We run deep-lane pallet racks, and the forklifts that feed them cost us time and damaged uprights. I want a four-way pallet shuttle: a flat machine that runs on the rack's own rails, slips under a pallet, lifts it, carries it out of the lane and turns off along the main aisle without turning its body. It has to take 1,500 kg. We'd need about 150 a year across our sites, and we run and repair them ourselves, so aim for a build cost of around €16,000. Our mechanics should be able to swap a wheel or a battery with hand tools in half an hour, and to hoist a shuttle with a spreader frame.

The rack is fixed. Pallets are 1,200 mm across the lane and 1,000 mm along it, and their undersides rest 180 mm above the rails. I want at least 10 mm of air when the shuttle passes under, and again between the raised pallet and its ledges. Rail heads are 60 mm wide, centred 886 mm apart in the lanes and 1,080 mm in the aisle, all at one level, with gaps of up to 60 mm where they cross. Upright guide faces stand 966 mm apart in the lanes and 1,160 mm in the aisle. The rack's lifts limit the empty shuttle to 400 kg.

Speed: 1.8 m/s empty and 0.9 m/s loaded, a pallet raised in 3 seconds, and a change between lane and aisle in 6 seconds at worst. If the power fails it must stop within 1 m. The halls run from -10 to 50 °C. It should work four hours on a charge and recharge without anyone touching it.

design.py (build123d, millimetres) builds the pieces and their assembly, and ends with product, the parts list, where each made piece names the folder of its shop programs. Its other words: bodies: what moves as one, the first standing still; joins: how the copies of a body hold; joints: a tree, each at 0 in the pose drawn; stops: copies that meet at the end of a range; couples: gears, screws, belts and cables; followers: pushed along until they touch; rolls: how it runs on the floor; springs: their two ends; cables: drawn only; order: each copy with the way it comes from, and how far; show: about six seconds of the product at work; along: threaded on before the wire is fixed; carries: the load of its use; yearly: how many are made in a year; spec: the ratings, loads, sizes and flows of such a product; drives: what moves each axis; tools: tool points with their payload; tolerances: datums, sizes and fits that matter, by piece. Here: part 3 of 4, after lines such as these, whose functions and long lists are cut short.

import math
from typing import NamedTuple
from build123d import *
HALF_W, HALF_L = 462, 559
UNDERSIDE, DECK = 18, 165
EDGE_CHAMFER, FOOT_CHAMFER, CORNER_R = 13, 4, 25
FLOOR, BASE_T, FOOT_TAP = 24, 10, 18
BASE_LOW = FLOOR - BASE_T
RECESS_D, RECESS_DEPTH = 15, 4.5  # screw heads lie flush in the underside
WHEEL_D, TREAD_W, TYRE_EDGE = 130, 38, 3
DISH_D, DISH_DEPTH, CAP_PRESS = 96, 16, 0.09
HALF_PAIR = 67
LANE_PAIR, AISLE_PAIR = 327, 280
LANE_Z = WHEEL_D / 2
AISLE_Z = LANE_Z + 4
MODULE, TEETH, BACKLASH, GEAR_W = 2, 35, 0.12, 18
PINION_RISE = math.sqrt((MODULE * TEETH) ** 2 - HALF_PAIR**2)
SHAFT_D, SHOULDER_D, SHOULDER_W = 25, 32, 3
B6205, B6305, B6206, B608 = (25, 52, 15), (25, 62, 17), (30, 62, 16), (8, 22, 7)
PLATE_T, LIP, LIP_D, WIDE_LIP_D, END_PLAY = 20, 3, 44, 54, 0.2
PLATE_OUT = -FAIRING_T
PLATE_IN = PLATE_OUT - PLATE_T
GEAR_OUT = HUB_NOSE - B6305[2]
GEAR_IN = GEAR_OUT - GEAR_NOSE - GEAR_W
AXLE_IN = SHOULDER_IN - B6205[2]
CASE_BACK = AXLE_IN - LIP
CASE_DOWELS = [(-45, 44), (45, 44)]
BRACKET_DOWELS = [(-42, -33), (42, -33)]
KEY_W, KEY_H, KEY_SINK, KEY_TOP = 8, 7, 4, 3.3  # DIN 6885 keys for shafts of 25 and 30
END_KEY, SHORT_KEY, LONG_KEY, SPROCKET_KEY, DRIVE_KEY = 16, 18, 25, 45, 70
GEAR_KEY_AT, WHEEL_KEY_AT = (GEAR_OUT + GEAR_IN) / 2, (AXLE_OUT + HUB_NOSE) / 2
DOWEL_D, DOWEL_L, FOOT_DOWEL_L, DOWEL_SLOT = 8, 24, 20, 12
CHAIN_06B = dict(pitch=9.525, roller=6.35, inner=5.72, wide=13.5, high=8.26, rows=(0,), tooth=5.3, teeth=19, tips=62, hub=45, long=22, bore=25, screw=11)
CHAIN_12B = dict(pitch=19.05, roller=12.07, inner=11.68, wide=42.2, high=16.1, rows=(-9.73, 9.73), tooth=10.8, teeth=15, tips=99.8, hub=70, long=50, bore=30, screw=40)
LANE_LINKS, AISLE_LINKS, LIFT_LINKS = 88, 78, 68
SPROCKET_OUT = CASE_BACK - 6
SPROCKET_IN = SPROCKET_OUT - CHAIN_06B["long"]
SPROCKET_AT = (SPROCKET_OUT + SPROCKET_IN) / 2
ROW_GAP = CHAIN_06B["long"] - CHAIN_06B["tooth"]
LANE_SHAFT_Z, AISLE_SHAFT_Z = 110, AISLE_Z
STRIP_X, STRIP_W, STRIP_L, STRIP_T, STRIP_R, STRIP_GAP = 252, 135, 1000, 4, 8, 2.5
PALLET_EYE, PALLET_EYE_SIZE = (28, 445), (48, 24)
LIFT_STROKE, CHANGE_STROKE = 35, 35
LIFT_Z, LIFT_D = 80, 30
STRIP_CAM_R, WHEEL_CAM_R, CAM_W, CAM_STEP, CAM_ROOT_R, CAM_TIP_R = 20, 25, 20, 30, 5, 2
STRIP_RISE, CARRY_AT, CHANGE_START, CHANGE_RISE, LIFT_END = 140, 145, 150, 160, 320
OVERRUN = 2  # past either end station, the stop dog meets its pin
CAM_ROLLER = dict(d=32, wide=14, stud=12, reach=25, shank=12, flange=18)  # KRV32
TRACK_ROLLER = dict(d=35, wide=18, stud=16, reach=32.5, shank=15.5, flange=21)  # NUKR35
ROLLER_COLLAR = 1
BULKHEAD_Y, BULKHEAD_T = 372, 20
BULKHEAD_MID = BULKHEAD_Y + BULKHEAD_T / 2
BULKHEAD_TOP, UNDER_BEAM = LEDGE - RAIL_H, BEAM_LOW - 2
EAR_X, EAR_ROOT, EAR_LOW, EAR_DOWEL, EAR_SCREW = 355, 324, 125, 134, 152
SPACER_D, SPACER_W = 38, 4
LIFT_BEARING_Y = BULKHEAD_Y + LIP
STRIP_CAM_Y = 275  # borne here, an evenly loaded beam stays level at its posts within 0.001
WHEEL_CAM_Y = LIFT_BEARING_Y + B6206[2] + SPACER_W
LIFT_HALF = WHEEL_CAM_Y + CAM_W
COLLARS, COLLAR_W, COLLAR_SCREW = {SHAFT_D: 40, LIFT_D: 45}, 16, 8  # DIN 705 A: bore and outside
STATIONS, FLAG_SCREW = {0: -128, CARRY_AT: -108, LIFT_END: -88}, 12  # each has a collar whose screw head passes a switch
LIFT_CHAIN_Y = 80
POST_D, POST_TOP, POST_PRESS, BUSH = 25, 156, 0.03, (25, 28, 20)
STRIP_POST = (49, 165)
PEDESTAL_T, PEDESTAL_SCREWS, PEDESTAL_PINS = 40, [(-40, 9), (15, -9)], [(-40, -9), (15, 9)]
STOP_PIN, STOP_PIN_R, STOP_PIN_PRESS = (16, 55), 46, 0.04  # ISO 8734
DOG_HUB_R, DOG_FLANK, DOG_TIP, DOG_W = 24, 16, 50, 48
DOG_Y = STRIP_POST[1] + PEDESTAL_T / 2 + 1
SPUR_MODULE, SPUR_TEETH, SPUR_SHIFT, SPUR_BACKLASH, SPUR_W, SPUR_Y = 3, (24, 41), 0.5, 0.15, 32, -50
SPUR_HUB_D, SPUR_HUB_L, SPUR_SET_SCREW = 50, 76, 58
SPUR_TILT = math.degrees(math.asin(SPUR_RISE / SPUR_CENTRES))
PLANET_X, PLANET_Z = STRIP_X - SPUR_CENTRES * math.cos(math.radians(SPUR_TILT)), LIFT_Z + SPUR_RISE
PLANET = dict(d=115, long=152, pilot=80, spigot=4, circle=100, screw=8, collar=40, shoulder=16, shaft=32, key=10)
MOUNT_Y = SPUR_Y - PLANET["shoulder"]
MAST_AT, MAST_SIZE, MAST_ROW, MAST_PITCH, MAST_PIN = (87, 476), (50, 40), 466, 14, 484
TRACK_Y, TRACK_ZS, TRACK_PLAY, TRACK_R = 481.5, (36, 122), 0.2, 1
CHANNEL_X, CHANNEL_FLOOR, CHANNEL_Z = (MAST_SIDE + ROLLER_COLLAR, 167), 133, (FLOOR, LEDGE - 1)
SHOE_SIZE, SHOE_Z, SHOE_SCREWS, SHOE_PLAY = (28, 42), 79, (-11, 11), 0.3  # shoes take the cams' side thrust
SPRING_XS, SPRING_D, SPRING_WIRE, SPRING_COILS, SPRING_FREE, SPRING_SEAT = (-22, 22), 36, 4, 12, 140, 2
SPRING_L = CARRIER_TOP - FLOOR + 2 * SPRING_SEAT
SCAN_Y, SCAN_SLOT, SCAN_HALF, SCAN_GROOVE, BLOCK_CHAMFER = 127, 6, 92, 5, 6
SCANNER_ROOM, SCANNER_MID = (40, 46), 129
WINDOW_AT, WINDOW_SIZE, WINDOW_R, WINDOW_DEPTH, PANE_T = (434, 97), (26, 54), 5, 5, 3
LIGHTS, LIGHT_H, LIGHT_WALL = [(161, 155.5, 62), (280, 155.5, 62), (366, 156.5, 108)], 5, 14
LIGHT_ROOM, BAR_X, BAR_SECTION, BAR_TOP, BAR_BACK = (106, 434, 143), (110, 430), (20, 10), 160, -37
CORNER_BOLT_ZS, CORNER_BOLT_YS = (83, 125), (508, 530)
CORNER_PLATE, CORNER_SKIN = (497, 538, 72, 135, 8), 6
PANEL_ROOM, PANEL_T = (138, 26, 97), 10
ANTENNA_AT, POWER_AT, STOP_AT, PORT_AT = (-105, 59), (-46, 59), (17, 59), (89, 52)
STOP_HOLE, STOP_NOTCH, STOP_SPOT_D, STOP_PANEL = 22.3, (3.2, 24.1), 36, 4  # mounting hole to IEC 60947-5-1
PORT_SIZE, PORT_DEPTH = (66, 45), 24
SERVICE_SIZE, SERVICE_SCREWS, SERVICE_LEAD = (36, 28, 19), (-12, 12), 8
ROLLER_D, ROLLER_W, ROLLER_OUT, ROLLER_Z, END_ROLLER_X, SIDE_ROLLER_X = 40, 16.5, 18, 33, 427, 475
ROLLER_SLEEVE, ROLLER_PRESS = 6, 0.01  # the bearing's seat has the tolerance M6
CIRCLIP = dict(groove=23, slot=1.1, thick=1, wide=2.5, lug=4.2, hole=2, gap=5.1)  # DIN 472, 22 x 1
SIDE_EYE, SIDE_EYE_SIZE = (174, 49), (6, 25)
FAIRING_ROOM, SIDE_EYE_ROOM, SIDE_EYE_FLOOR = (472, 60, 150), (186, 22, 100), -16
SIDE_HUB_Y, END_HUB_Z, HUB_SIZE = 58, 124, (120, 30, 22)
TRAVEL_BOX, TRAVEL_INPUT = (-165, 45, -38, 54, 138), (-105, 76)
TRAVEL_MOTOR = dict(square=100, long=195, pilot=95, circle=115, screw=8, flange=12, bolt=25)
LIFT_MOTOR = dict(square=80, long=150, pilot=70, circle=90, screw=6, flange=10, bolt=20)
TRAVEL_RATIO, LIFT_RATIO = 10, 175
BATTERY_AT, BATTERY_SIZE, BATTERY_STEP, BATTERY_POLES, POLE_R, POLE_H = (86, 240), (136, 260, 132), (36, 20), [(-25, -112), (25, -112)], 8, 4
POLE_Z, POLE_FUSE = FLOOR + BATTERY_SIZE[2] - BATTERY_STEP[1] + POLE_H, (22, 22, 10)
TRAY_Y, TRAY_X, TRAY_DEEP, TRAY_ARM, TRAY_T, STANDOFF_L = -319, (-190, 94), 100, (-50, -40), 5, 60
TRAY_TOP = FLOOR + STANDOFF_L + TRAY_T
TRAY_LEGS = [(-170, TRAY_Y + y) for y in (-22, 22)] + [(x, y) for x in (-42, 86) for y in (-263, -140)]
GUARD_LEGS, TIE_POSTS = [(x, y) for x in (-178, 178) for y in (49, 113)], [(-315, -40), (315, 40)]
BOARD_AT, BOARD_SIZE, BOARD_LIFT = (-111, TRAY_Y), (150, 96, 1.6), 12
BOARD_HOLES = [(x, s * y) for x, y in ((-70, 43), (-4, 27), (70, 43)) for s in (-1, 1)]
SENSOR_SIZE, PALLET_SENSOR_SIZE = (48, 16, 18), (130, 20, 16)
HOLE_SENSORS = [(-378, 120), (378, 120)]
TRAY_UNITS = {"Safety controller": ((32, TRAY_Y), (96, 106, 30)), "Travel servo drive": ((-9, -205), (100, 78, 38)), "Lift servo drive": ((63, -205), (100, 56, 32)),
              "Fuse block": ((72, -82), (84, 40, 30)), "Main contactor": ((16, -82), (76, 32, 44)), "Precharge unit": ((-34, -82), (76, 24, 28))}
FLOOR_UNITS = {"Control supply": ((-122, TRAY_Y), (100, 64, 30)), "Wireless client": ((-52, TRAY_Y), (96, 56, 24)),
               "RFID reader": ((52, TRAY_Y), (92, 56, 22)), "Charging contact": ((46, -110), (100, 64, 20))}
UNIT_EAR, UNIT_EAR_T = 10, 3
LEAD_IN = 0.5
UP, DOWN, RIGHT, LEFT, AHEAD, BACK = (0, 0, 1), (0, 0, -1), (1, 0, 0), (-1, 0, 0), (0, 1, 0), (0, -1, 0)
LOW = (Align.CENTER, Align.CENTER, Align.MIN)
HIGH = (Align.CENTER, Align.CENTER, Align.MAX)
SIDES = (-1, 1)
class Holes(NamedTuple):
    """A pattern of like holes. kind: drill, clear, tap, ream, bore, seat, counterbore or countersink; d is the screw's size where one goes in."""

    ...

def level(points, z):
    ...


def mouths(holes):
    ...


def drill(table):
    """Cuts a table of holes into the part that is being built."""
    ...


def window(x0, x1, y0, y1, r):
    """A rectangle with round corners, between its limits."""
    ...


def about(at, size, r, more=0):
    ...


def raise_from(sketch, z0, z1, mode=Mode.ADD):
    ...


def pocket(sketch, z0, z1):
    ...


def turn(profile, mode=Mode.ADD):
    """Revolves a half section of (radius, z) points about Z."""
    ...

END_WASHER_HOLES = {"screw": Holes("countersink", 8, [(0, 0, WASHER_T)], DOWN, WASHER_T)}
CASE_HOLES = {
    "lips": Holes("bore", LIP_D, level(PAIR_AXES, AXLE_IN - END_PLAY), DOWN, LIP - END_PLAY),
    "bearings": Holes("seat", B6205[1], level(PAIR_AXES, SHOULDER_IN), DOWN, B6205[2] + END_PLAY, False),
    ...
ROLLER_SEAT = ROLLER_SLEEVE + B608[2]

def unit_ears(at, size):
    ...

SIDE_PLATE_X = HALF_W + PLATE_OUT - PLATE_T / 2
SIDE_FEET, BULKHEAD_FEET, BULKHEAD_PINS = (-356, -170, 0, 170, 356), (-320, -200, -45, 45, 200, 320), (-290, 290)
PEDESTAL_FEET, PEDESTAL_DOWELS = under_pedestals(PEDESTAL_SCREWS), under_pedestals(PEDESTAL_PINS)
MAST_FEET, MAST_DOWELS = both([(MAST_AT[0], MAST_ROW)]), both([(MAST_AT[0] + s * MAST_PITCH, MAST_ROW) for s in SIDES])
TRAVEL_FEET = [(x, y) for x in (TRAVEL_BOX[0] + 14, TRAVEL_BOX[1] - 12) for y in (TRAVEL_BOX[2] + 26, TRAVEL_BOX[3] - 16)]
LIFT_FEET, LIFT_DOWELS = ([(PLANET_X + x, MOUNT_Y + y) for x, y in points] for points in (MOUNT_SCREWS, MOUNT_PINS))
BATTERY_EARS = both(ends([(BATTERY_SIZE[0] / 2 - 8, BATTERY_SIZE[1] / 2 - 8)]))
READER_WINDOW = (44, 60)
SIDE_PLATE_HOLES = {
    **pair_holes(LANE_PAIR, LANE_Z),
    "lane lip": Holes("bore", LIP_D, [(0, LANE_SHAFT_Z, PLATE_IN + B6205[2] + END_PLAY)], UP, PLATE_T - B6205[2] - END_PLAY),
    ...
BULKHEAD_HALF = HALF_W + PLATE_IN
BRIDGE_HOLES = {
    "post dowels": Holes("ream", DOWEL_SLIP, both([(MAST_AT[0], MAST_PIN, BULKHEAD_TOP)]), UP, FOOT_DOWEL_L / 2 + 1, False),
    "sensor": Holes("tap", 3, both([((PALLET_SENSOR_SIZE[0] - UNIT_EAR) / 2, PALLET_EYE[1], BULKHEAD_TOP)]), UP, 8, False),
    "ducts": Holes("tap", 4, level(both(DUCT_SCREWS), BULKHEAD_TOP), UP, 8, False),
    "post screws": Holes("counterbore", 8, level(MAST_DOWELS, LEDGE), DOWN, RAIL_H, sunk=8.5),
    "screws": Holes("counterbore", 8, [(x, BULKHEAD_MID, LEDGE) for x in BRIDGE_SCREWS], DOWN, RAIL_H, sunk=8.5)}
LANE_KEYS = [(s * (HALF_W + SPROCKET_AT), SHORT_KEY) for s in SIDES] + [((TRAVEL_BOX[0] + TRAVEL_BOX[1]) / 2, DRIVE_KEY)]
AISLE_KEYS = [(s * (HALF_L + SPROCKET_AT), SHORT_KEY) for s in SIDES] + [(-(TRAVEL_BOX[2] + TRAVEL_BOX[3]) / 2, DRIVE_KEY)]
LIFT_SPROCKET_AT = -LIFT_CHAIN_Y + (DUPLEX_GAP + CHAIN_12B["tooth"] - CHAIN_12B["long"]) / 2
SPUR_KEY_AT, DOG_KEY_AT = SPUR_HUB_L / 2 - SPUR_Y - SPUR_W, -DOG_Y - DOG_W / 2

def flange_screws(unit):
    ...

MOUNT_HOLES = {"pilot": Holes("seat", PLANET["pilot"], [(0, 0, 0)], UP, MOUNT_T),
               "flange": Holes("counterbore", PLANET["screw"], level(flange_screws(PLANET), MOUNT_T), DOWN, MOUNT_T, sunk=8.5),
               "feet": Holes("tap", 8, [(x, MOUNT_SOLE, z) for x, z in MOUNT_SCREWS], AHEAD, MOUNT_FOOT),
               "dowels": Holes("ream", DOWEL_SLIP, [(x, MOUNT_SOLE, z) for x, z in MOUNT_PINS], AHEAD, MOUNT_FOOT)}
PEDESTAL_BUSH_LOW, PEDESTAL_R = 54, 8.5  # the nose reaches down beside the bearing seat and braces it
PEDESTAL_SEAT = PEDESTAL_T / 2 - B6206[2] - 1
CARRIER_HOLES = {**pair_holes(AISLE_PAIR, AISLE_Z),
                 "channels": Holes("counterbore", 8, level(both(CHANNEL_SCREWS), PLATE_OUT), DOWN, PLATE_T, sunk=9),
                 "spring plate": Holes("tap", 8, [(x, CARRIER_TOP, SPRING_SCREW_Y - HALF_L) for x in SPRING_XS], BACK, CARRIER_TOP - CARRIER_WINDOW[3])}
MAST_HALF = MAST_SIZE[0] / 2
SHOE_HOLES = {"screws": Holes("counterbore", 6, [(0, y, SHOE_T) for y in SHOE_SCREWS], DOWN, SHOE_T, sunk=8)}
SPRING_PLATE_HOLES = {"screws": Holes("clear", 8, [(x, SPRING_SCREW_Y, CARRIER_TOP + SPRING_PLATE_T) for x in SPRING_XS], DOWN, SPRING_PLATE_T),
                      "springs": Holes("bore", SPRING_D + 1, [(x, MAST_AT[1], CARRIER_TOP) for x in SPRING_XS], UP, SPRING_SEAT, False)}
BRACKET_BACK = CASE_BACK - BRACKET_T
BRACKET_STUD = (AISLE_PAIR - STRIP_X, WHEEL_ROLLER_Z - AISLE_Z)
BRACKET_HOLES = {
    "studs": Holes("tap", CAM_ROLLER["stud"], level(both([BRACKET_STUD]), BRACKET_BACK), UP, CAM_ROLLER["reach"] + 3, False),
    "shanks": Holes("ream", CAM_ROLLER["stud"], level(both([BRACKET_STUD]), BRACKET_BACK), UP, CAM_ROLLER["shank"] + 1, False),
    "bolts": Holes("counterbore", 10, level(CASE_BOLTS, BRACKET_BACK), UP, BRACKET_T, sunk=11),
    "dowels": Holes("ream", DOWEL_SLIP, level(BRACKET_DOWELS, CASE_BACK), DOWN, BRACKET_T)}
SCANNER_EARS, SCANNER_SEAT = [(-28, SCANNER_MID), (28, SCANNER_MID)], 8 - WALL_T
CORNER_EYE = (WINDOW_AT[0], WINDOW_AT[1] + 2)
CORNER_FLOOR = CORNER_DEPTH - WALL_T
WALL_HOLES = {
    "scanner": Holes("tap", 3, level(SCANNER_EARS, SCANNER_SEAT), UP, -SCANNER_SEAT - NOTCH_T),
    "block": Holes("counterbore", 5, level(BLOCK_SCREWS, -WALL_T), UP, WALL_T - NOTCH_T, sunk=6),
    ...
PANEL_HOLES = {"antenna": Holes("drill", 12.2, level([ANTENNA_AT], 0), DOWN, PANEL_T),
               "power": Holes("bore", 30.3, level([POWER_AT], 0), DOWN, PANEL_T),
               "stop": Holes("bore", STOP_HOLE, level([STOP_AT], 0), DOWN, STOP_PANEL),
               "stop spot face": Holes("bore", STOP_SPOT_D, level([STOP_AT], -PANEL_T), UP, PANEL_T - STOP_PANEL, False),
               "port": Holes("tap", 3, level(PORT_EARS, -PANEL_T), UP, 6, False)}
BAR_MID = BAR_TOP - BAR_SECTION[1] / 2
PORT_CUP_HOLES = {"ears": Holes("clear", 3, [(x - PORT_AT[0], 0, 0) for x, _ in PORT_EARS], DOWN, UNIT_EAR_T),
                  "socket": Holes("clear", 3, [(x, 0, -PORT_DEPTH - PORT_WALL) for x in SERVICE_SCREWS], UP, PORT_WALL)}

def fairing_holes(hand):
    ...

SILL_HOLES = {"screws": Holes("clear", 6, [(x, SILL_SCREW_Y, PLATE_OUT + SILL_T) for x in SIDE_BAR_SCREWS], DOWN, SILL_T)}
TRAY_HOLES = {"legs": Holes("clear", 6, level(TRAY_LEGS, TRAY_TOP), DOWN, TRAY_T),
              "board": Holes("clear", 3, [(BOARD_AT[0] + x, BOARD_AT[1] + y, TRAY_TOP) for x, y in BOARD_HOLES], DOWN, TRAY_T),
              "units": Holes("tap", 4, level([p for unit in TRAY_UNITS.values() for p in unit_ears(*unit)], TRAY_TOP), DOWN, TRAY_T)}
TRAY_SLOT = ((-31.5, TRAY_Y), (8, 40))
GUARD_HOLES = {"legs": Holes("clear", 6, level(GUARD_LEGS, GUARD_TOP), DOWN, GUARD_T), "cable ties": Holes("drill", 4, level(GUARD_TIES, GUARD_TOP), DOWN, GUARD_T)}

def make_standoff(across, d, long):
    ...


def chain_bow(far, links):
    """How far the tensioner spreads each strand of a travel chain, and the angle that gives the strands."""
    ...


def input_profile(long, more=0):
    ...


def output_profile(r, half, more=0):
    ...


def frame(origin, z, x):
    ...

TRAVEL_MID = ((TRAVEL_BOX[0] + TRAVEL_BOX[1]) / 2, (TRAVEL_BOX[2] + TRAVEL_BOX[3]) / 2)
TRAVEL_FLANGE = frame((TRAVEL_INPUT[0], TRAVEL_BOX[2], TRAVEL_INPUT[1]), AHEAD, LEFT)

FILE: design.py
# Hollow outputs: where each lies, and its bore, radius and half length
LANE_OUTPUT = frame((TRAVEL_MID[0], 0, LANE_SHAFT_Z), RIGHT, UP), (SHAFT_D, 18, (TRAVEL_BOX[1] - TRAVEL_BOX[0]) / 2)
AISLE_OUTPUT = frame((0, TRAVEL_MID[1], AISLE_SHAFT_Z), BACK, UP), (SHAFT_D, 22, (TRAVEL_BOX[3] - TRAVEL_BOX[2]) / 2)
INPUT_L = 70
TRAVEL_TAPS = {"motor": Holes("tap", TRAVEL_MOTOR["screw"], [tuple((TRAVEL_FLANGE * Pos(p)).position) for p in flange_screws(TRAVEL_MOTOR)], AHEAD, 16, False),
               "feet": Holes("tap", 8, level(TRAVEL_FEET, FLOOR), UP, FOOT_TAP, False)}


def input_room(motor):
    with BuildPart(mode=Mode.PRIVATE) as room:
        turn([(0, 0), (motor["pilot"] / 2, 0), (motor["pilot"] / 2, 3.5), (15.05, 3.5), *input_profile(INPUT_L, 0.05), (0, INPUT_L + 0.05)])
    return room.part


def make_travel_reducer_case():
    rooms = [TRAVEL_FLANGE * input_room(TRAVEL_MOTOR)]
    for place, (_, r, half) in (LANE_OUTPUT, AISLE_OUTPUT):
        with BuildPart() as room:
            turn([(0, -half), *output_profile(r, half, 0.05), (0, half)])
        rooms.append(place * room.part)
    with BuildPart() as case:
        raise_from(window(*TRAVEL_BOX[:4], 6), FLOOR, TRAVEL_BOX[4])
        chamfer(case.edges().group_by(Axis.Z)[-1], 3)
        add(rooms, mode=Mode.SUBTRACT)
        drill(TRAVEL_TAPS)
    return case.part


# The lift reducer's Z runs along its output shaft, from the face that lies on the mount.
PLANET_FACE = frame((PLANET_X, MOUNT_Y, PLANET_Z), AHEAD, LEFT)
LIFT_FLANGE = PLANET_FACE * Pos(0, 0, -PLANET["long"])
PLANET_END = PLANET["shoulder"] + SPUR_W - 1
LIFT_TAPS = {"motor": Holes("tap", LIFT_MOTOR["screw"], level(flange_screws(LIFT_MOTOR), -PLANET["long"]), UP, 16, False),
             "mount": Holes("tap", PLANET["screw"], level(flange_screws(PLANET), 0), DOWN, 16, False)}
PLANET_SHAFT_TAP = {"end": Holes("tap", 8, [(0, 0, PLANET_END)], DOWN, 19, False)}


def planet_carrier_profile(more=0):
    r, start = PLANET["collar"] / 2 + more, INPUT_L + 0.1 - PLANET["long"] - more
    return [(0, start), (r, start), (r, -30 - more), (r + 5, -30 - more), (r + 5, more - 20), (r, more - 20), (r, PLANET["shoulder"])]


def make_lift_reducer_case():
    room = Pos(0, 0, -PLANET["long"]) * input_room(LIFT_MOTOR)
    with BuildPart() as case:
        Cylinder(PLANET["d"] / 2, PLANET["long"], align=HIGH)
        chamfer(case.edges().filter_by(GeomType.CIRCLE), 1)
        Cylinder(PLANET["pilot"] / 2, PLANET["spigot"], align=LOW)
        add(room, mode=Mode.SUBTRACT)
        turn([*planet_carrier_profile(0.05), (0, PLANET["shoulder"])], Mode.SUBTRACT)
        drill(LIFT_TAPS)
    return case.part


def make_lift_reducer_output():
    r = PLANET["shaft"] / 2
    with BuildPart() as shaft:
        turn([*planet_carrier_profile(), (r, PLANET["shoulder"]), (r, PLANET_END - LEAD_IN), (r - LEAD_IN, PLANET_END), (0, PLANET_END)])
        raise_from(window(0, r + 3, -PLANET["key"] / 2, PLANET["key"] / 2, 0), PLANET["shoulder"] + 1, PLANET_END - 1)
        drill(PLANET_SHAFT_TAP)
    return shaft.part


def make_unit(size, screw=4):
    """A cased unit with a flange at each end along Y, and its plug on top."""
    long, wide, high = size
    with BuildPart() as unit:
        raise_from(about((0, 0), (wide, long), 2), 0, UNIT_EAR_T)
        raise_from(about((0, 0), (wide, long - 2 * UNIT_EAR), 2), 0, high - 6)
        raise_from(about((0, 0), (wide - 6, (long - 2 * UNIT_EAR) / 2), 1), 0, high)
        drill({"ears": Holes("clear", screw, level(unit_ears((0, 0), size), UNIT_EAR_T), DOWN, UNIT_EAR_T)})
    return unit.part


def make_charging_contact():
    with BuildPart() as contact:
        add(make_unit(FLOOR_UNITS["Charging contact"][1]))
        for side in SIDES:
            raise_from(about((side * 13, 0), (20, 58), 3), 0, -BASE_T)
    return contact.part


def make_reader():
    """Its antenna reaches down through the base."""
    with BuildPart() as reader:
        add(make_unit(FLOOR_UNITS["RFID reader"][1]))
        raise_from(about((0, 0), READER_WINDOW, 6, -3), 0, -BASE_T)
    return reader.part


POLE_TAPS = {"poles": Holes("tap", 6, level(BATTERY_POLES, POLE_Z - FLOOR), DOWN, 14, False)}


def make_battery():
    """The poles stand on a step at one end, and each corner is notched down to its foot."""
    (wide, long, high), (step_long, step_deep) = BATTERY_SIZE, BATTERY_STEP
    with BuildPart() as battery:
        raise_from(about((0, 0), (wide, long), 4), 0, high)
        chamfer(battery.edges().group_by(Axis.Z)[-1], 2)
        pocket(window(-wide, wide, -long, step_long - long / 2, 0), high, high - step_deep)
        for x, y in BATTERY_EARS:
            pocket(window(x - math.copysign(8, x), 2 * x, y - math.copysign(8, y), 2 * y, 6), high, UNIT_EAR_T)
        pocket(about((0, 10), (90, 40), 8), high, high - 14)  # grip
        with Locations(*level(BATTERY_POLES, high - step_deep)):
            Cylinder(POLE_R, POLE_H, align=LOW)
        drill({"ears": Holes("clear", 6, level(BATTERY_EARS, UNIT_EAR_T), DOWN, UNIT_EAR_T), **POLE_TAPS})
    return battery.part


def make_pole_fuse():
    with BuildPart() as fuse:
        raise_from(about((0, 0), POLE_FUSE, 2), 0, POLE_FUSE[2])
        drill({"screw": Holes("clear", 6, [(0, 0, 0)], UP, POLE_FUSE[2])})
    return fuse.part


def make_scanner():
    with BuildPart() as scanner:
        raise_from(about((0, 0), (66, 14), 3), -UNIT_EAR_T, 0)
        raise_from(about((0, 0), (SCANNER_ROOM[0] - 4, SCANNER_ROOM[1] - 4), 4), -6, 8)
        with Locations((0, 0, 8)):
            Cylinder(15, SCANNER_ROOM[1] - 6, rotation=(90, 0, 0), arc_size=180, align=(Align.CENTER, Align.MIN, Align.CENTER))
        drill({"ears": Holes("clear", 3, [(x, 0, -UNIT_EAR_T) for x, _ in SCANNER_EARS], UP, UNIT_EAR_T)})
    return scanner.part


def make_panel_button(head, proud, barrel, long):
    """A round head on a threaded barrel; z = 0 is the panel's face."""
    with BuildPart() as button:
        turn([(0, -long), (barrel / 2, -long), (barrel / 2, 0), (head / 2, 0), (head / 2, proud - 1), (head / 2 - 1, proud), (0, proud)])
    return button.part


def make_power_button():
    with BuildPart() as button:
        add(make_panel_button(37, 3, 30, 32))
        turn([(13, 3), (13, 1), (16, 1), (16.5, 3)], Mode.SUBTRACT)  # lit ring
    return button.part


STOP_BARREL, STOP_BODY = 16, (15, 15, 12)

def make_stop_button():
    """Its contacts lie in a short body behind the barrel, with their terminals at the side."""
    with BuildPart() as button:
        add(make_panel_button(29, 6, 22, STOP_BARREL))
        raise_from(window(-1, 1, 0, 12.4, 0), 0, -2)  # lug against turning
        raise_from(about((0, 0), STOP_BODY, 1), -STOP_BARREL, -STOP_BARREL - STOP_BODY[2])
    return button.part


def make_antenna():
    with BuildPart() as antenna:
        raise_from(about((0, 0), (32, 40), 6), 0, 6)
        chamfer(antenna.edges().group_by(Axis.Z)[-1], 1)
        Cylinder(6, 24, align=HIGH)
    return antenna.part


def make_led_strip():
    with BuildPart() as strip:
        raise_from(about((0, 0), (BAR_X[1] - BAR_X[0] - 6, 8), 0), 0, 2)
    return strip.part


def make_panel_nut(part):
    d = PANEL_THREADS[part][0]
    return make_standoff(d + 5, d, NUT_T)


SERVICE_TAPS = {"screws": Holes("tap", 3, [(x, 0, 0) for x in SERVICE_SCREWS], UP, 7, False)}


def make_service_socket():
    """A jack in a potted box, with a fixed lead out of its side."""
    face = SERVICE_SIZE[2]
    with BuildPart() as port:
        raise_from(about((0, 0), SERVICE_SIZE, 2), 0, face)
        chamfer(port.edges().group_by(Axis.Z)[-1], 1.5)
        pocket(about((0, 2), (24, 12), 1), face, face - 3)
        pocket(about((0, 2), (12, 9), 0), face, 2)
        raise_from(about((0, -9), (28, 4), 1), face, face + 3)  # latch
        drill(SERVICE_TAPS)
    return port.part


# ---------------------------------------------------------------- layout
# Each function below sets out one assembly: where its copies lie, what they move with, and the order they go in.

PLACES, BODIES, JOINS, JOINTS, COUPLES, FOLLOWERS, SPRINGS, ORDER, SCREWS = {}, {"chassis": []}, [], [], [], [], [], [], {}
LANE_WHEELS, AXLES, DRIVEN, DRIVING, CAMS, NAMED, HERE = [], [], {}, {}, {}, {}, Location()
LANE_LINE, AISLE_LINE = frame((0, 0, LANE_SHAFT_Z), RIGHT, UP), frame((0, 0, AISLE_SHAFT_Z), BACK, UP)
LANE_RUN, AISLE_RUN = (LANE_PAIR, LANE_Z + PINION_RISE - LANE_SHAFT_Z), (AISLE_PAIR, AISLE_Z + PINION_RISE - AISLE_SHAFT_Z)
LANE_BOW, AISLE_BOW = chain_bow(LANE_RUN, LANE_LINKS), chain_bow(AISLE_RUN, AISLE_LINKS)
WALLS = {"front": (0, HALF_L), "right": (90, HALF_W), "rear": (180, HALF_L), "left": (-90, HALF_W)}
KEY_UP = Rot(0, 0, 90)
# Screws that clamp over a short length, or that turn with what they hold
LOCKED = {("button", 4, 8): ", nylon patch", **dict.fromkeys([("button", 8, 20), ("button", 8, 25), ("countersunk", 8, 20), ("cap", 6, 25), ("cap", 8, FLAG_SCREW), ("hexagon", 8, 60), ("set", 6, 6), ("set", 8, 8)], ", thread lock")}


def wall_frame(name, out=None):
    angle, half = WALLS[name]
    return Rot(0, 0, angle) * Pos(0, -(out or half), 0) * Rot(90, 0, 0)


def point(place, *p):
    return [round(v, 4) for v in (place * Pos(*p)).position] if p else [round(v, 4) for v in place.position]


def way(place, direction):
    return [round(a - b, 4) for a, b in zip(point(place, *direction), point(place))]


def put(piece, place, body="chassis"):
    PLACES.setdefault(piece, []).append(place)
    BODIES.setdefault(body, []).append(f"{piece}-{len(PLACES[piece])}")
    return BODIES[body][-1]


def step(steps, copies, side, travel):
    steps.append({"put": copies, "from": list(side), "travel": travel})
    return copies


def fit(steps, piece, place, side, travel, body="chassis"):
    """Puts one copy in; side is the way it comes from, in its own frame."""
    return step(steps, [put(piece, place, body)], way(place, side), travel)[0]


def group(steps, name, inner, side, travel):
    steps.append({"group": name, "steps": inner})
    step(steps, ["@" + name], side, travel)


def screws(steps, kind, d, long, places, body="chassis", finish=""):
    piece = f"{finish}{kind} screw M{d}x{long}".capitalize().replace(" m", " M") + LOCKED.get((kind, d, long), "")
    SCREWS[piece] = (kind, d, long)
    return step(steps, [put(piece, place, body) for place in places], way(places[0], UP), long + 2)


def screws_in(steps, kind, long, place, holes, body="chassis", over=0, finish=""):
    """Screws for a pattern of holes; over is the thickness of what they hold down onto it."""
    return screws(steps, kind, holes.d, long, [place * m * Pos(0, 0, over - holes.sunk) for m in mouths(holes)], body, finish)


def hinge(name, on, place, axis, **more):
    JOINTS.append({"name": name, "type": "hinge", "on": on, "moves": name, "at": point(place), "axis": list(axis), **more})


def key(steps, place, d, z, long, body):
    return fit(steps, f"Key 8x7x{long}", place * frame((d / 2 - KEY_SINK, 0, z), RIGHT, UP), UP, 10, body)


def bearing(steps, name, place, side, travel, shaft, turning, still):
    """A bearing pressed onto its shaft; gives the outer ring."""
    inner, outer = put(f"Bearing {name} inner ring", place, turning), put(f"Bearing {name} outer ring", place, still)
    step(steps, [inner, outer], way(place, side), travel)
    JOINS.append([inner, shaft, "press"])  # on the long h6 shafts it is a push fit with retaining compound
    return outer


def keyed_hub(steps, piece, bore, screw_at, place, side, travel, body):
    """A keyed hub, with its set screw on the key."""
    copy = fit(steps, piece, place, side, travel, body)
    screws(steps, "set", 6, 6, [place * frame((bore / 2 - KEY_SINK + KEY_H + 6, 0, screw_at), RIGHT, UP)], body)
    return copy


def sprocket(steps, piece, chain, place, side, travel, body):
    return keyed_hub(steps, piece, chain["bore"], chain["screw"], place, side, travel, body)


def collar(steps, bore, place, side, travel, body, kind="set", long=COLLAR_SCREW):
    step(steps, [put(f"Shaft collar {bore}", place, body)], side, travel)
    screws(steps, kind, COLLAR_SCREW, long, [place * frame((0, bore / 2 + long, COLLAR_W / 2), AHEAD, RIGHT)], body)


def turned_over(z):
    return Pos(0, 0, z) * Rot(180, 0, 0)


def gear_turn(side):
    """How a wheel gear stands when it meshes with a pinion whose keyway points up."""
    toward, pitch = math.degrees(math.atan2(-PINION_RISE, side * HALF_PAIR)), 360 / TEETH
    return 90 + (2 * toward + pitch) % pitch - pitch / 2


def stub_shaft(steps, piece, place, body, still):
    """An axle or pinion shaft with its gear and both bearings, whose outer rings slide into plate and case."""
    inner = []
    shaft = fit(inner, piece, place, UP, 10, body)
    bearing(inner, "6205", place * Pos(0, 0, AXLE_IN), DOWN, 50, shaft, body, still)
    key(inner, place, SHAFT_D, GEAR_KEY_AT, SHORT_KEY, body)
    gear = fit(inner, "Gear", place, UP, 70, body)
    bearing(inner, "6305" if piece == "Axle" else "6205", place * Pos(0, 0, GEAR_OUT), UP, 50, shaft, body, still)
    if piece == "Axle":
        key(inner, place, SHAFT_D, WHEEL_KEY_AT, LONG_KEY, body)
    group(steps, body + " unit", inner, way(place, DOWN), 70)
    return gear


def wheel_pair(steps, wall, side, plate, still):
    """Two axles and their pinion in a gear case. Gives the pair's frame."""
    lane = wall in ("left", "right")
    pair = wall_frame(wall) * Pos(side * (LANE_PAIR if lane else AISLE_PAIR), LANE_Z if lane else AISLE_Z)
    axis, name = RIGHT if lane else AHEAD, f"{wall} pair {1 + (side > 0)}"
    pinion = pair * Pos(0, PINION_RISE) * KEY_UP
    driver = stub_shaft(steps, "Pinion shaft", pinion, name + " pinion", still)
    hinge(name + " pinion", still, pinion * Pos(0, 0, GEAR_IN), axis)
    for s in SIDES:
        axle, body = pair * Pos(s * HALF_PAIR, 0) * Rot(0, 0, gear_turn(s)), f"{wall} wheel {2 + side + (s > 0)}"
        gear = stub_shaft(steps, "Axle", axle, body, still)
        hinge(body, still, axle * Pos(0, 0, -TREAD_W / 2), axis)
        COUPLES.append({"follows": body, "drive": name + " pinion", "ratio": -1, "between": [gear, driver]})
        AXLES.append((body, axle, pair * Pos(s * HALF_PAIR, 0), lane))
    dowels = step(steps, [put("Dowel 8x24", pair * Pos(x, y, PLATE_IN - DOWEL_L / 2), still) for x, y in CASE_DOWELS], way(pair, DOWN), 20)
    case = fit(steps, "Gear case", pair, DOWN, 80, still)
    JOINS.extend([pin, plate, "press"] for pin in dowels)
    screws_in(steps, "cap", 45, pair, CASE_HOLES["screws"], still)
    if lane:
        screws_in(steps, "cap", 55, pair, CASE_HOLES["bolts"], still)
    else:
        pins = step(steps, [put("Dowel 8x20", pair * Pos(x, y, CASE_BACK - 8), still) for x, y in BRACKET_DOWELS], way(pair, DOWN), 20)
        JOINS.extend([pin, case, "press"] for pin in pins)
        fit(steps, "Follower bracket", pair, DOWN, 20, still)
        screws_in(steps, "cap", 85, pair, BRACKET_HOLES["bolts"], still)
    key(steps, pinion, SHAFT_D, SPROCKET_AT, SHORT_KEY, name + " pinion")
    row = Pos(0, 0, SPROCKET_IN) if side > 0 else turned_over(SPROCKET_OUT)
    DRIVEN[wall, side] = name + " pinion", sprocket(steps, "Sprocket 06B", CHAIN_06B, pinion * row, DOWN if side > 0 else UP, 30, name + " pinion")
    return pair


def stud_roller(steps, piece, name, place, on, axis):
    size = CAM_ROLLER if piece == "Cam follower" else TRACK_ROLLER
    stud, roller = put(piece + " stud", place, on), put(piece + " roller", place, name)
    step(steps, [stud, roller], way(place, UP), size["reach"])
    hinge(name, on, place * Pos(0, 0, ROLLER_COLLAR + size["wide"] / 2), axis)
    return roller


def servo(steps, name, motor, flange):
    """A servo on its reducer; its keyed shaft goes into the hollow input."""
    body = name.lower() + " rotor"
    NAMED[name] = step(steps, [put(f"{name} servo stator", flange), put(f"{name} servo rotor", flange, body)], way(flange, DOWN), 45)
    screws(steps, "cap", motor["screw"], motor["bolt"], [flange * Pos(x, y, -motor["flange"]) * Rot(180, 0, 0) for x, y in flange_screws(motor)])
    hinge(body, "chassis", flange, way(flange, UP))


def lift_frame(side, y=0):
    return frame((side * STRIP_X, y, LIFT_Z), BACK, RIGHT)


def lift_shaft(side):
    steps, body, line = [], "lift" if side > 0 else "left lift shaft", lift_frame(side)
    shaft = fit(steps, "Lift shaft", line, UP, 10, body)
    hinge(body, "chassis", line, BACK, **({"range": [-OVERRUN, LIFT_END + OVERRUN]} if side > 0 else {}))
    if side > 0:
        key(steps, line, LIFT_D, SPUR_KEY_AT, DRIVE_KEY, body)
        NAMED["Spur wheel"] = keyed_hub(steps, "Spur wheel", LIFT_D, SPUR_SET_SCREW, lift_frame(side, SPUR_Y + SPUR_W), UP, 400, body)
    else:
        for angle, y in reversed(STATIONS.items()):
            collar(steps, LIFT_D, lift_frame(side, y + COLLAR_W / 2) * Rot(0, 0, 180 - angle), BACK, 340, body, "cap", FLAG_SCREW)
    key(steps, line, LIFT_D, LIFT_SPROCKET_AT, SPROCKET_KEY, body)
    DRIVING["lift", side] = sprocket(steps, "Sprocket 12B" if side > 0 else "Timed sprocket 12B", CHAIN_12B, line * turned_over(LIFT_SPROCKET_AT + CHAIN_12B["long"] / 2), UP, 360, body)
    for end in SIDES:
        stand, out = Pos(side * STRIP_X, end * STRIP_POST[1]) * Rot(0, 0, 90 - 90 * side) * Rot(90, 0, 0), (0, end, 0)
        inner, stops = [], side > 0 and end > 0
        pedestal = fit(inner, "Pedestal", stand, UP, 10)
        for y, side_in in ((UNDER_BEAM - BUSH[2], UP), (PEDESTAL_BUSH_LOW, DOWN)):
            JOINS.append([fit(inner, "Guide bush", stand * frame((STRIP_POST[0], y, 0), AHEAD, RIGHT), side_in, 22), pedestal, "press"])
        if stops:
            NAMED["Stop pin"] = fit(inner, "Stop pin", stand * Pos(0, LIFT_Z + STOP_PIN_R, PEDESTAL_T / 2 - STOP_PIN[1]), DOWN, 45)
            JOINS.append([NAMED["Stop pin"], pedestal, "press"])
        JOINS.append([bearing(inner, "6206", stand * Pos(0, LIFT_Z, PEDESTAL_SEAT), UP, 20, shaft, body, "chassis"), pedestal, "press"])
        group(steps, f"pedestal {pedestal[-1]}", inner, out, 280)
        if stops:
            key(steps, line, LIFT_D, DOG_KEY_AT, SPROCKET_KEY, body)
            NAMED["Stop dog"] = keyed_hub(steps, "Stop dog", LIFT_D, DOG_W / 2, lift_frame(side, DOG_Y + DOG_W), DOWN, 240, body)
        span = lambda y, wide: lift_frame(side, end * (y + wide / 2) + wide / 2)
        collar(steps, LIFT_D, span(STRIP_CAM_Y - COLLAR_W, COLLAR_W), out, 160, body)
        key(steps, line, LIFT_D, -end * (STRIP_CAM_Y + CAM_W / 2), SHORT_KEY, body)
        CAMS["strip", side, end], = step(steps, [put("Strip cam", span(STRIP_CAM_Y, CAM_W), body)], out, 150)
        collar(steps, LIFT_D, span(STRIP_CAM_Y + CAM_W, COLLAR_W), out, 130, body)
    group(ORDER, body + " line", steps, UP, 170)
    return body, shaft


def lift_drive():
    """Motor, reducer and pinion go in and come out as one unit, with the lift shaft left in place."""
    steps, body, ratio = [], "lift pinion", SPUR_TEETH[1] / SPUR_TEETH[0]
    meshed = PLANET_FACE * Rot(0, 0, 180 + SPUR_TILT * (1 + ratio))
    fit(steps, "Reducer mount", PLANET_FACE, UP, 10)
    _, hub, output = step(steps, [put("Lift reducer case", PLANET_FACE), put("Lift reducer input", LIFT_FLANGE, "lift rotor"), put("Lift reducer output", meshed, body)], BACK, 60)
    screws_in(steps, "cap", 20, PLANET_FACE, MOUNT_HOLES["flange"])
    pinion, washer = fit(steps, "Spur pinion", meshed * Pos(0, 0, PLANET["shoulder"]), UP, 40, body), meshed * Pos(0, 0, PLANET["shoulder"] + SPUR_W)
    fit(steps, "End washer", washer, UP, 10, body)
    screws_in(steps, "countersunk", 20, washer, END_WASHER_HOLES["screw"], body)
    servo(steps, "Lift", LIFT_MOTOR, LIFT_FLANGE)
    hinge(body, "chassis", PLANET_FACE, AHEAD)
    COUPLES.extend([{"follows": body, "drive": "lift", "ratio": ratio, "between": [pinion, NAMED["Spur wheel"]]},
                    {"follows": "lift rotor", "drive": body, "ratio": LIFT_RATIO, "between": [hub, output], "unit": True}])
    ORDER.extend([{"group": "lift drive", "steps": steps}, {"put": ["@lift drive"], "path": [[0, -SPUR_W - 2, 0], [0, 0, 170]]}])
    base_dowels(LIFT_DOWELS, DOWN)
    from_below(LIFT_FEET)


def travel_drive():
    steps = []
    case, hub, lane, aisle = step(steps, [put("Travel reducer case", HERE), put("Travel reducer input", TRAVEL_FLANGE, "travel rotor"),
                                          put("Travel reducer lane output", LANE_OUTPUT[0], "travel"), put("Travel reducer aisle output", AISLE_OUTPUT[0], "aisle shaft")], UP, 10)
    servo(steps, "Travel", TRAVEL_MOTOR, TRAVEL_FLANGE)
    for piece, body, line, keys in (("Lane shaft", "travel", LANE_LINE, LANE_KEYS), ("Aisle shaft", "aisle shaft", AISLE_LINE, AISLE_KEYS)):
        inner = []
        NAMED[piece] = fit(inner, piece, line, UP, 10, body)
        key(inner, line, SHAFT_D, *keys[2], body)
        group(steps, piece.lower() + " with key", inner, way(line, UP), 600)
        hinge(body, "chassis", line, RIGHT if body == "travel" else AHEAD)
    COUPLES.extend([{"follows": "travel rotor", "drive": "travel", "ratio": TRAVEL_RATIO, "between": [hub, lane], "unit": True},
                    {"follows": "aisle shaft", "drive": "travel", "ratio": 1, "between": [aisle, lane], "unit": True}])
    group(ORDER, "travel drive", steps, UP, 170)


def drive_sprocket(wall, z, body):
    line = wall_frame(wall) * Pos(0, z) * KEY_UP
    key(ORDER, line, SHAFT_D, SPROCKET_AT, SHORT_KEY, body)
    DRIVING[wall] = body, sprocket(ORDER, "Double sprocket 06B", CHAIN_06B, line * Pos(0, 0, SPROCKET_IN), UP, 90, body)


def from_below(points, d=8):
    screws(ORDER, "button", d, 20, [Pos(x, y, BASE_LOW + RECESS_DEPTH) * Rot(180, 0, 0) for x, y in points])


def base_dowels(points, side, tight_in=None):
    JOINS.extend([pin, tight_in or NAMED["Base plate"], "press"] for pin in step(ORDER, [put("Dowel 8x20", Pos(x, y, BASE_LOW)) for x, y in points], side, 22))


def unit_on(steps, piece, place, size, d=4, long=8, travel=20):
    """A flanged unit with its two screws."""
    copy = fit(steps, piece, place, UP, travel)
    screws(steps, "button", d, long, [place * Pos(x, y, UNIT_EAR_T) for x, y in unit_ears((0, 0), size)])
    return copy


def sensor_on(steps, piece, place, size=SENSOR_SIZE):
    return unit_on(steps, piece, place, size, 3, 8, 45)


def bulkhead(wall, shafts):
    place, end = wall_frame(wall, BULKHEAD_Y), 1 if wall == "rear" else -1
    steps = []
    plate = fit(steps, "Bulkhead", place, UP, 10)
    for side in SIDES:
        JOINS.append([fit(steps, "Dowel 8x24", place * frame((side * (BULKHEAD_HALF - DOWEL_L / 2), EAR_DOWEL, BULKHEAD_T / 2), (side, 0, 0), UP), UP, 20), plate, "press"])
    unit_on(steps, "Sensor hub", place * Pos(0, END_HUB_Z, BULKHEAD_T) * KEY_UP, HUB_SIZE)
    group(ORDER, wall + " bulkhead", steps, (0, end, 0), 140)
    base_dowels([(x, end * BULKHEAD_MID) for x in BULKHEAD_PINS], DOWN, plate)
    from_below([(x, end * BULKHEAD_MID) for x in BULKHEAD_FEET])
    JOINS.append([fit(ORDER, "Aisle wear strip", Pos(0, end * (HALF_L + SPROCKET_AT), FLOOR), (0, end, 0), 80), NAMED["Base plate"], "glue"])
    JOINS.append([bearing(ORDER, "6205", place * Pos(0, AISLE_SHAFT_Z, BULKHEAD_T - B6205[2]), UP, 80, NAMED["Aisle shaft"], "aisle shaft", "chassis"), plate, "press"])
    collar(ORDER, SHAFT_D, place * Pos(0, AISLE_SHAFT_Z, BULKHEAD_T) * Rot(0, 0, 90), (0, end, 0), 65, "aisle shaft")
    drive_sprocket(wall, AISLE_SHAFT_Z, "aisle shaft")
    for side, (body, shaft) in shafts.items():
        out = frame((side * STRIP_X, 0, LIFT_Z), (0, end, 0), RIGHT)
        JOINS.append([bearing(ORDER, "6206", out * Pos(0, 0, LIFT_BEARING_Y), UP, 45, shaft, body, "chassis"), plate, "press"])
        fit(ORDER, "Cam spacer", out * Pos(0, 0, WHEEL_CAM_Y - SPACER_W), UP, 30, body)
        key(ORDER, out, LIFT_D, LIFT_HALF - END_KEY / 2, END_KEY, body)
        CAMS["wheel", side, end], = step(ORDER, [put("Wheel cam", lift_frame(side, end * (WHEEL_CAM_Y + CAM_W / 2) + CAM_W / 2), body)], (0, end, 0), 30)
        washer = out * Pos(0, 0, WHEEL_CAM_Y + CAM_W)
        fit(ORDER, "End washer", washer, UP, 10, body)
        screws_in(ORDER, "countersunk", 20, washer, END_WASHER_HOLES["screw"], body)


def long_side(wall):
    place, side, steps = wall_frame(wall), 1 if wall == "right" else -1, []
    drive_sprocket(wall, LANE_SHAFT_Z, "travel")
    collar(ORDER, SHAFT_D, place * Pos(0, LANE_SHAFT_Z, PLATE_IN - COLLAR_W), (side, 0, 0), 40, "travel")
    plate = fit(steps, "Side plate", place, UP, 10)
    JOINS.append([bearing(steps, "6205", place * Pos(0, LANE_SHAFT_Z, PLATE_IN), DOWN, 20, NAMED["Lane shaft"], "travel", "chassis"), plate, "press"])
    for s in SIDES:
        wheel_pair(steps, wall, s, plate, "chassis")
        fit(steps, "Lifting lug", place * Pos(s * LANE_PAIR, 0), DOWN, 45)
    screws_in(steps, "cap", 25, place, SIDE_PLATE_HOLES["lugs"])
    fit(steps, "Hatch sill", place, UP, 10)
    screws_in(steps, "button", 20, place, SILL_HOLES["screws"])
    fit(steps, "Hatch lintel", place, UP, 10)
    screws_in(steps, "cap", 30, place, SIDE_PLATE_HOLES["lintel"])
    unit_on(steps, "Sensor hub", place * Pos(0, SIDE_HUB_Y, PLATE_OUT) * KEY_UP, HUB_SIZE)
    group(ORDER, wall + " side", steps, (side, 0, 0), 110)
    screws_in(ORDER, "cap", 25, place, SIDE_PLATE_HOLES["ears"])
    from_below([(side * SIDE_PLATE_X, y) for y in SIDE_FEET])
    for hand, piece in ((1, "Right fairing"), (-1, "Left fairing")):
        steps, holes = [], fairing_holes(hand)
        fit(steps, piece, place, UP, 10)
        sensor_on(steps, "Side sensor", place * Pos(hand * SIDE_EYE[0], SIDE_EYE[1], SIDE_EYE_FLOOR) * Rot(0, 180, 0))
        group(ORDER, f"{wall} {piece.lower()}", steps, (side, 0, 0), 50)
        screws_in(ORDER, "cap", 45, place, holes["screw"])
        screws_in(ORDER, "cap", 30, place, holes["back"], over=PLATE_T)


def roller_posts(wall, end, across):
    base_dowels([(x, end * y) for x, y in MAST_DOWELS], UP)
    for side in SIDES:
        steps, place = [], across * Pos(side * MAST_AT[0], 0)
        post, face = fit(steps, "Roller post", place, UP, 10), lambda z: place * frame((side * MAST_HALF, TRACK_Y, z), (side, 0, 0), AHEAD)
        JOINS.append([fit(steps, "Dowel 8x20", place * Pos(0, MAST_PIN, BULKHEAD_TOP - FOOT_DOWEL_L / 2), UP, 15), post, "press"])
        for k, z in enumerate(TRACK_ZS):
            stud_roller(steps, "Track follower", f"{wall} track roller {2 + side + k}", face(z), "chassis", RIGHT)
        fit(steps, "Guide shoe", face(SHOE_Z), UP, 25)
        screws_in(steps, "cap", 25, face(SHOE_Z), SHOE_HOLES["screws"])
        group(ORDER, f"{wall} roller post {1 + (side > 0)}", steps, UP, 140)
    from_below([(x, end * y) for x, y in MAST_FEET])


def carrier(wall):
    """It goes up over its rollers from below. Then the two long screws draw the spring plate down onto the free springs."""
    place, end, body, steps = wall_frame(wall), 1 if wall == "rear" else -1, wall + " wheel change", []
    across = Rot(0, 0, 90 - 90 * end)
    roller_posts(wall, end, across)
    plate = fit(steps, "Carrier plate", place, UP, 10, body)
    for piece in ("Left channel", "Right channel"):
        fit(steps, piece, across, BACK, 20, body)
    screws_in(steps, "cap", 25, place, CARRIER_HOLES["channels"], body)
    for s in SIDES:
        stud = wheel_pair(steps, wall, s, plate, body) * Pos(-s * BRACKET_STUD[0], BRACKET_STUD[1], BRACKET_BACK) * Rot(180, 0, 0)
        roller = stud_roller(steps, "Cam follower", f"{wall} cam roller {1 + (s > 0)}", stud, body, AHEAD)
    FOLLOWERS.append({"joint": body, "between": [roller, CAMS["wheel", -end, end]], "toward": -1})
    JOINTS.append({"name": body, "type": "slide", "on": "chassis", "moves": body, "at": point(across, CHANNEL_FLOOR, TRACK_Y, SHOE_Z), "axis": list(DOWN), "range": [0, CHANGE_STROKE]})
    group(ORDER, wall + " carrier", steps, DOWN, 150)
    for x in SPRING_XS:
        seat = across * Pos(x, MAST_AT[1], FLOOR - SPRING_SEAT)
        SPRINGS.append({"copy": fit(ORDER, "Return spring", seat, UP, 140), "from": ["chassis", point(seat)], "to": [body, point(seat, 0, 0, SPRING_L)]})
    fit(ORDER, "Spring plate", across, UP, 45, body)
    screws_in(ORDER, "hexagon", 60, across, SPRING_PLATE_HOLES["screws"], body)


def chains():
    for wall in WALLS:
        lane = wall in ("left", "right")
        for side in SIDES:
            row = SPROCKET_AT - side * ROW_GAP / 2
            place, (x, y) = wall_frame(wall) * Pos(0, LANE_SHAFT_Z if lane else AISLE_SHAFT_Z, row) * Rot(0, 90 - 90 * side, 0), LANE_RUN if lane else AISLE_RUN
            piece = "Lane chain" if lane else "Aisle chain"
            chain = put(piece, place)  # an aisle chain swings 7 degrees with its carrier, but is listed with the chassis
            ORDER.append({"put": [chain], "in_place": "wound"})  # laid round its sprockets and closed by a connecting link
            tensioner, = step(ORDER, [put(piece + " tensioner", place * Pos(x / 2, y / 2) * Rot(0, 0, math.degrees(math.atan2(y, x))))], way(wall_frame(wall), DOWN), 12)
            JOINS.append([tensioner, chain, "snap"])  # squeezed in between the strands, it springs out and meshes with both
            COUPLES.append({"follows": DRIVEN[wall, side][0], "drive": DRIVING[wall][0], "between": [DRIVEN[wall, side][1], DRIVING[wall][1]], "belt": chain})
    chain = put("Lift chain", lift_frame(-1, LIFT_CHAIN_Y))
    ORDER.append({"put": [chain], "in_place": "wound"})  # closed by a connecting link, with both shafts at 0
    COUPLES.append({"follows": "left lift shaft", "drive": "lift", "ratio": 1, "between": [DRIVING["lift", -1], DRIVING["lift", 1]], "belt": chain})


def bridge(end):
    place, steps = Rot(0, 0, 90 - 90 * end), []
    fit(steps, "Post bridge", place, UP, 10)
    step(steps, [put(piece, place) for piece in ("Left duct", "Right duct")], DOWN, 10)
    screws_in(steps, "button", 8, place, BRIDGE_HOLES["ducts"], over=UNIT_EAR_T)
    sensor_on(steps, "Pallet sensor", place * Pos(0, PALLET_EYE[1], BULKHEAD_TOP) * Rot(0, 180, 90), PALLET_SENSOR_SIZE)
    group(ORDER, f"bridge {1 + (end > 0)}", steps, UP, 50)
    screws_in(ORDER, "cap", 20, place, BRIDGE_HOLES["screws"])
    screws_in(ORDER, "cap", 20, place, BRIDGE_HOLES["post screws"])


def base():
    NAMED["Base plate"] = fit(ORDER, "Base plate", HERE, UP, 10)
    base_dowels(PEDESTAL_DOWELS, UP)
    JOINS.append([fit(ORDER, "Lift wear strip", Pos(0, LIFT_CHAIN_Y, FLOOR), UP, 10), NAMED["Base plate"], "glue"])
    for y in STATIONS.values():
        sensor_on(ORDER, "Cam switch", Pos(-STRIP_X, y, FLOOR) * Rot(0, 0, 90))
    for piece, (at, size) in FLOOR_UNITS.items():
        unit_on(ORDER, piece, Pos(*at, FLOOR), size, travel=40)
    for at in HOLE_SENSORS:
        sensor_on(ORDER, "Address hole sensor", Pos(*at, FLOOR))
    step(ORDER, [put("Tray standoff", Pos(x, y, FLOOR)) for x, y in TRAY_LEGS], UP, 70)
    from_below(TRAY_LEGS, 6)


def controls():
    steps, board = [], Pos(*BOARD_AT, TRAY_TOP + BOARD_LIFT)
    tray = fit(steps, "Electronics tray", HERE, UP, 10)
    JOINS.append([fit(steps, "Slot grommet", Pos(*TRAY_SLOT[0], TRAY_TOP), UP, 10), tray, "press"])
    step(steps, [put("Board standoff", board * Pos(x, y, -BOARD_LIFT)) for x, y in BOARD_HOLES], UP, 10)
    screws(steps, "button", 3, 8, [board * Pos(x, y, -BOARD_LIFT - TRAY_T) * Rot(180, 0, 0) for x, y in BOARD_HOLES])
    for piece, (at, size) in TRAY_UNITS.items():
        unit_on(steps, piece, Pos(*at, TRAY_TOP), size)
    group(ORDER, "tray", steps, UP, 100)
    screws_in(ORDER, "button", 20, HERE, TRAY_HOLES["legs"])
    step(ORDER, [put("Tie post", Pos(x, y, FLOOR)) for x, y in GUARD_LEGS + TIE_POSTS], UP, 140)
    from_below(GUARD_LEGS + TIE_POSTS, 6)
    fit(ORDER, "Chain guard", HERE, UP, 30)
    screws_in(ORDER, "button", 12, HERE, GUARD_HOLES["legs"])
    fit(ORDER, "Control board", board, UP, 80)
    screws(ORDER, "button", 3, 8, [board * Pos(x, y, BOARD_SIZE[2]) for x, y in BOARD_HOLES])
    for side in SIDES:
        battery = Pos(side * BATTERY_AT[0], BATTERY_AT[1], FLOOR)
        fit(ORDER, "Battery module", battery, UP, 160)
        screws(ORDER, "cap", 6, 10, [battery * Pos(x, y, UNIT_EAR_T) for x, y in BATTERY_EARS])
    *poles, plus = [Pos(side * BATTERY_AT[0] + x, BATTERY_AT[1] + y, POLE_Z) for side in SIDES for x, y in BATTERY_POLES]
    screws(ORDER, "button", 6, 12, poles)
    fit(ORDER, "Main fuse", plus, UP, 25)
    screws(ORDER, "button", 6, 20, [plus * Pos(0, 0, POLE_FUSE[2])])


# Panel parts: the barrel's thread and pitch, and its length
PANEL_THREADS = {"Antenna": (12, 1, 24), "Power button": (30, 1.5, 32), "Stop button": (22, 1, STOP_BARREL)}
NUT_T = 4


def panel_part(steps, piece, place, panel):
    fit(steps, piece, place, UP, 36)
    fit(steps, f"{piece} nut", place * Pos(0, 0, -panel - NUT_T), DOWN, 30)

def end_wall_assembly(wall):
    place, steps = wall_frame(wall), []
    shell = fit(steps, f"{wall.capitalize()} wall", place, UP, 10)
    block = fit(steps, "Scanner block", place, UP, 30)
    screws_in(steps, "cap", 20, place, WALL_HOLES["block"])
    JOINS.append([fit(steps, "Scanner window", place * Pos(0, SCAN_Y, -SCAN_GROOVE), UP, 10), block, "glue"])
    fit(steps, "Laser scanner", place * Pos(0, SCANNER_MID, SCANNER_SEAT), DOWN, 40)
    screws_in(steps, "button", 8, place, WALL_HOLES["scanner"], over=UNIT_EAR_T)
    for side in SIDES:
        JOINS.append([fit(steps, "Corner window", place * Pos(side * WINDOW_AT[0], WINDOW_AT[1], -WINDOW_DEPTH), UP, 10), shell, "glue"])
        sensor_on(steps, "Corner sensor", place * Pos(side * CORNER_EYE[0], CORNER_EYE[1], CORNER_FLOOR) * Rot(0, 180, 0))
        for x, y, long in LIGHTS:
            light = fit(steps, "Short diffuser" if long == LIGHTS[0][2] else "Long diffuser", place * Pos(side * x, y, DECK - EDGE_CHAMFER - y), UP, 15)
            JOINS.append([light, shell, "glue"])
        bar, inner = place * Pos(0, BAR_MID) * Rot(0, 0, 90 - 90 * side) * Pos(0, -BAR_MID), []
        JOINS.append([fit(inner, "Light bar", bar, UP, 10), fit(inner, "LED strip", place * Pos(side * sum(BAR_X) / 2, BAR_MID, BAR_BACK + BAR_SECTION[0]), UP, 10), "glue"])
        group(steps, f"{wall} light {1 + (side > 0)}", inner, way(place, DOWN), 30)
    screws_in(steps, "countersunk", 12, place, WALL_HOLES["light bars"])
    if wall == "front":
        for piece, at, panel in (("Antenna", ANTENNA_AT, PANEL_T), ("Power button", POWER_AT, PANEL_T), ("Stop button", STOP_AT, STOP_PANEL)):
            panel_part(steps, piece, place * Pos(*at), panel)
        cup, inner = place * Pos(*PORT_AT, -PANEL_T), []
        fit(inner, "Port cup", cup, UP, 10)
        fit(inner, "Service socket", cup * Pos(0, 0, -PORT_DEPTH), UP, 30)
        screws_in(inner, "button", 8, cup, PORT_CUP_HOLES["socket"])
        group(steps, "service port", inner, way(place, DOWN), 35)
        screws_in(steps, "button", 8, place, PANEL_HOLES["port"], over=UNIT_EAR_T)
    corners = [(wall_frame(name), hand * (1 if wall == "rear" else -1)) for name, hand in (("right", 1), ("left", -1))]
    for side, hand in corners:
        flipped = Pos(0, 0, -CORNER_SKIN - CORNER_PLATE[4] / 2) * Rot(0, 90 - 90 * hand, 0) * Pos(0, 0, CORNER_SKIN + CORNER_PLATE[4] / 2)
        step(steps, [put("Corner plate", side * flipped)], way(place, DOWN), 25)
        screws(steps, "button", 6, 12, [side * Pos(hand * CORNER_BOLT_YS[1], z) for z in CORNER_BOLT_ZS])
    group(ORDER, wall + " wall unit", steps, way(place, UP), 70)
    screws_in(ORDER, "cap", 40, place, WALL_HOLES["screws"])
    for side, hand in corners:
        screws(ORDER, "button", 6, 12, [side * Pos(hand * CORNER_BOLT_YS[0], z) for z in CORNER_BOLT_ZS])


def wheels():
    for body, axle, upright, lane in AXLES:
        steps = []
        hub, tyre = fit(steps, "Wheel hub", axle, UP, 10, body), put("Tyre", axle, body)
        steps.append({"put": [tyre], "in_place": "poured"})  # injected round the hub in its mould
        group(ORDER, body + " with tyre", steps, way(axle, UP), 55)
        washer = axle * Pos(0, 0, -DISH_DEPTH)
        fit(ORDER, "End washer", washer, UP, 20, body)
        screws_in(ORDER, "countersunk", 20, washer, END_WASHER_HOLES["screw"], body)
        JOINS.extend([[tyre, hub, "overmould"], [fit(ORDER, "Wheel cap", upright, UP, 12, body), hub, "press"]])
        if lane:
            LANE_WHEELS.append([body, tyre])


def corner_rollers():
    for wall in WALLS:
        for side in SIDES:
            place = wall_frame(wall) * Pos(side * (SIDE_ROLLER_X if wall in ("left", "right") else END_ROLLER_X), ROLLER_Z)
            body, steps = f"{wall} corner roller {1 + (side > 0)}", []
            fit(ORDER, "Roller sleeve", place, UP, 10)
            roller = fit(steps, "Corner roller", place, UP, 10, body)
            rings = step(steps, [put("Bearing 608 inner ring", place * Pos(0, 0, ROLLER_SLEEVE)), put("Bearing 608 outer ring", place * Pos(0, 0, ROLLER_SLEEVE), body)], way(place, DOWN), 15)
            JOINS.extend([[rings[1], roller, "press"], [fit(steps, "Circlip", place * Pos(0, 0, ROLLER_SLEEVE - CIRCLIP["thick"]), DOWN, 8, body), roller, "snap"]])
            group(ORDER, body + " unit", steps, way(place, UP), 15)
            screws(ORDER, "button", 8, 25, [place * Pos(0, 0, ROLLER_SEAT)])
            hinge(body, "chassis", place * Pos(0, 0, ROLLER_SLEEVE), way(place, UP))
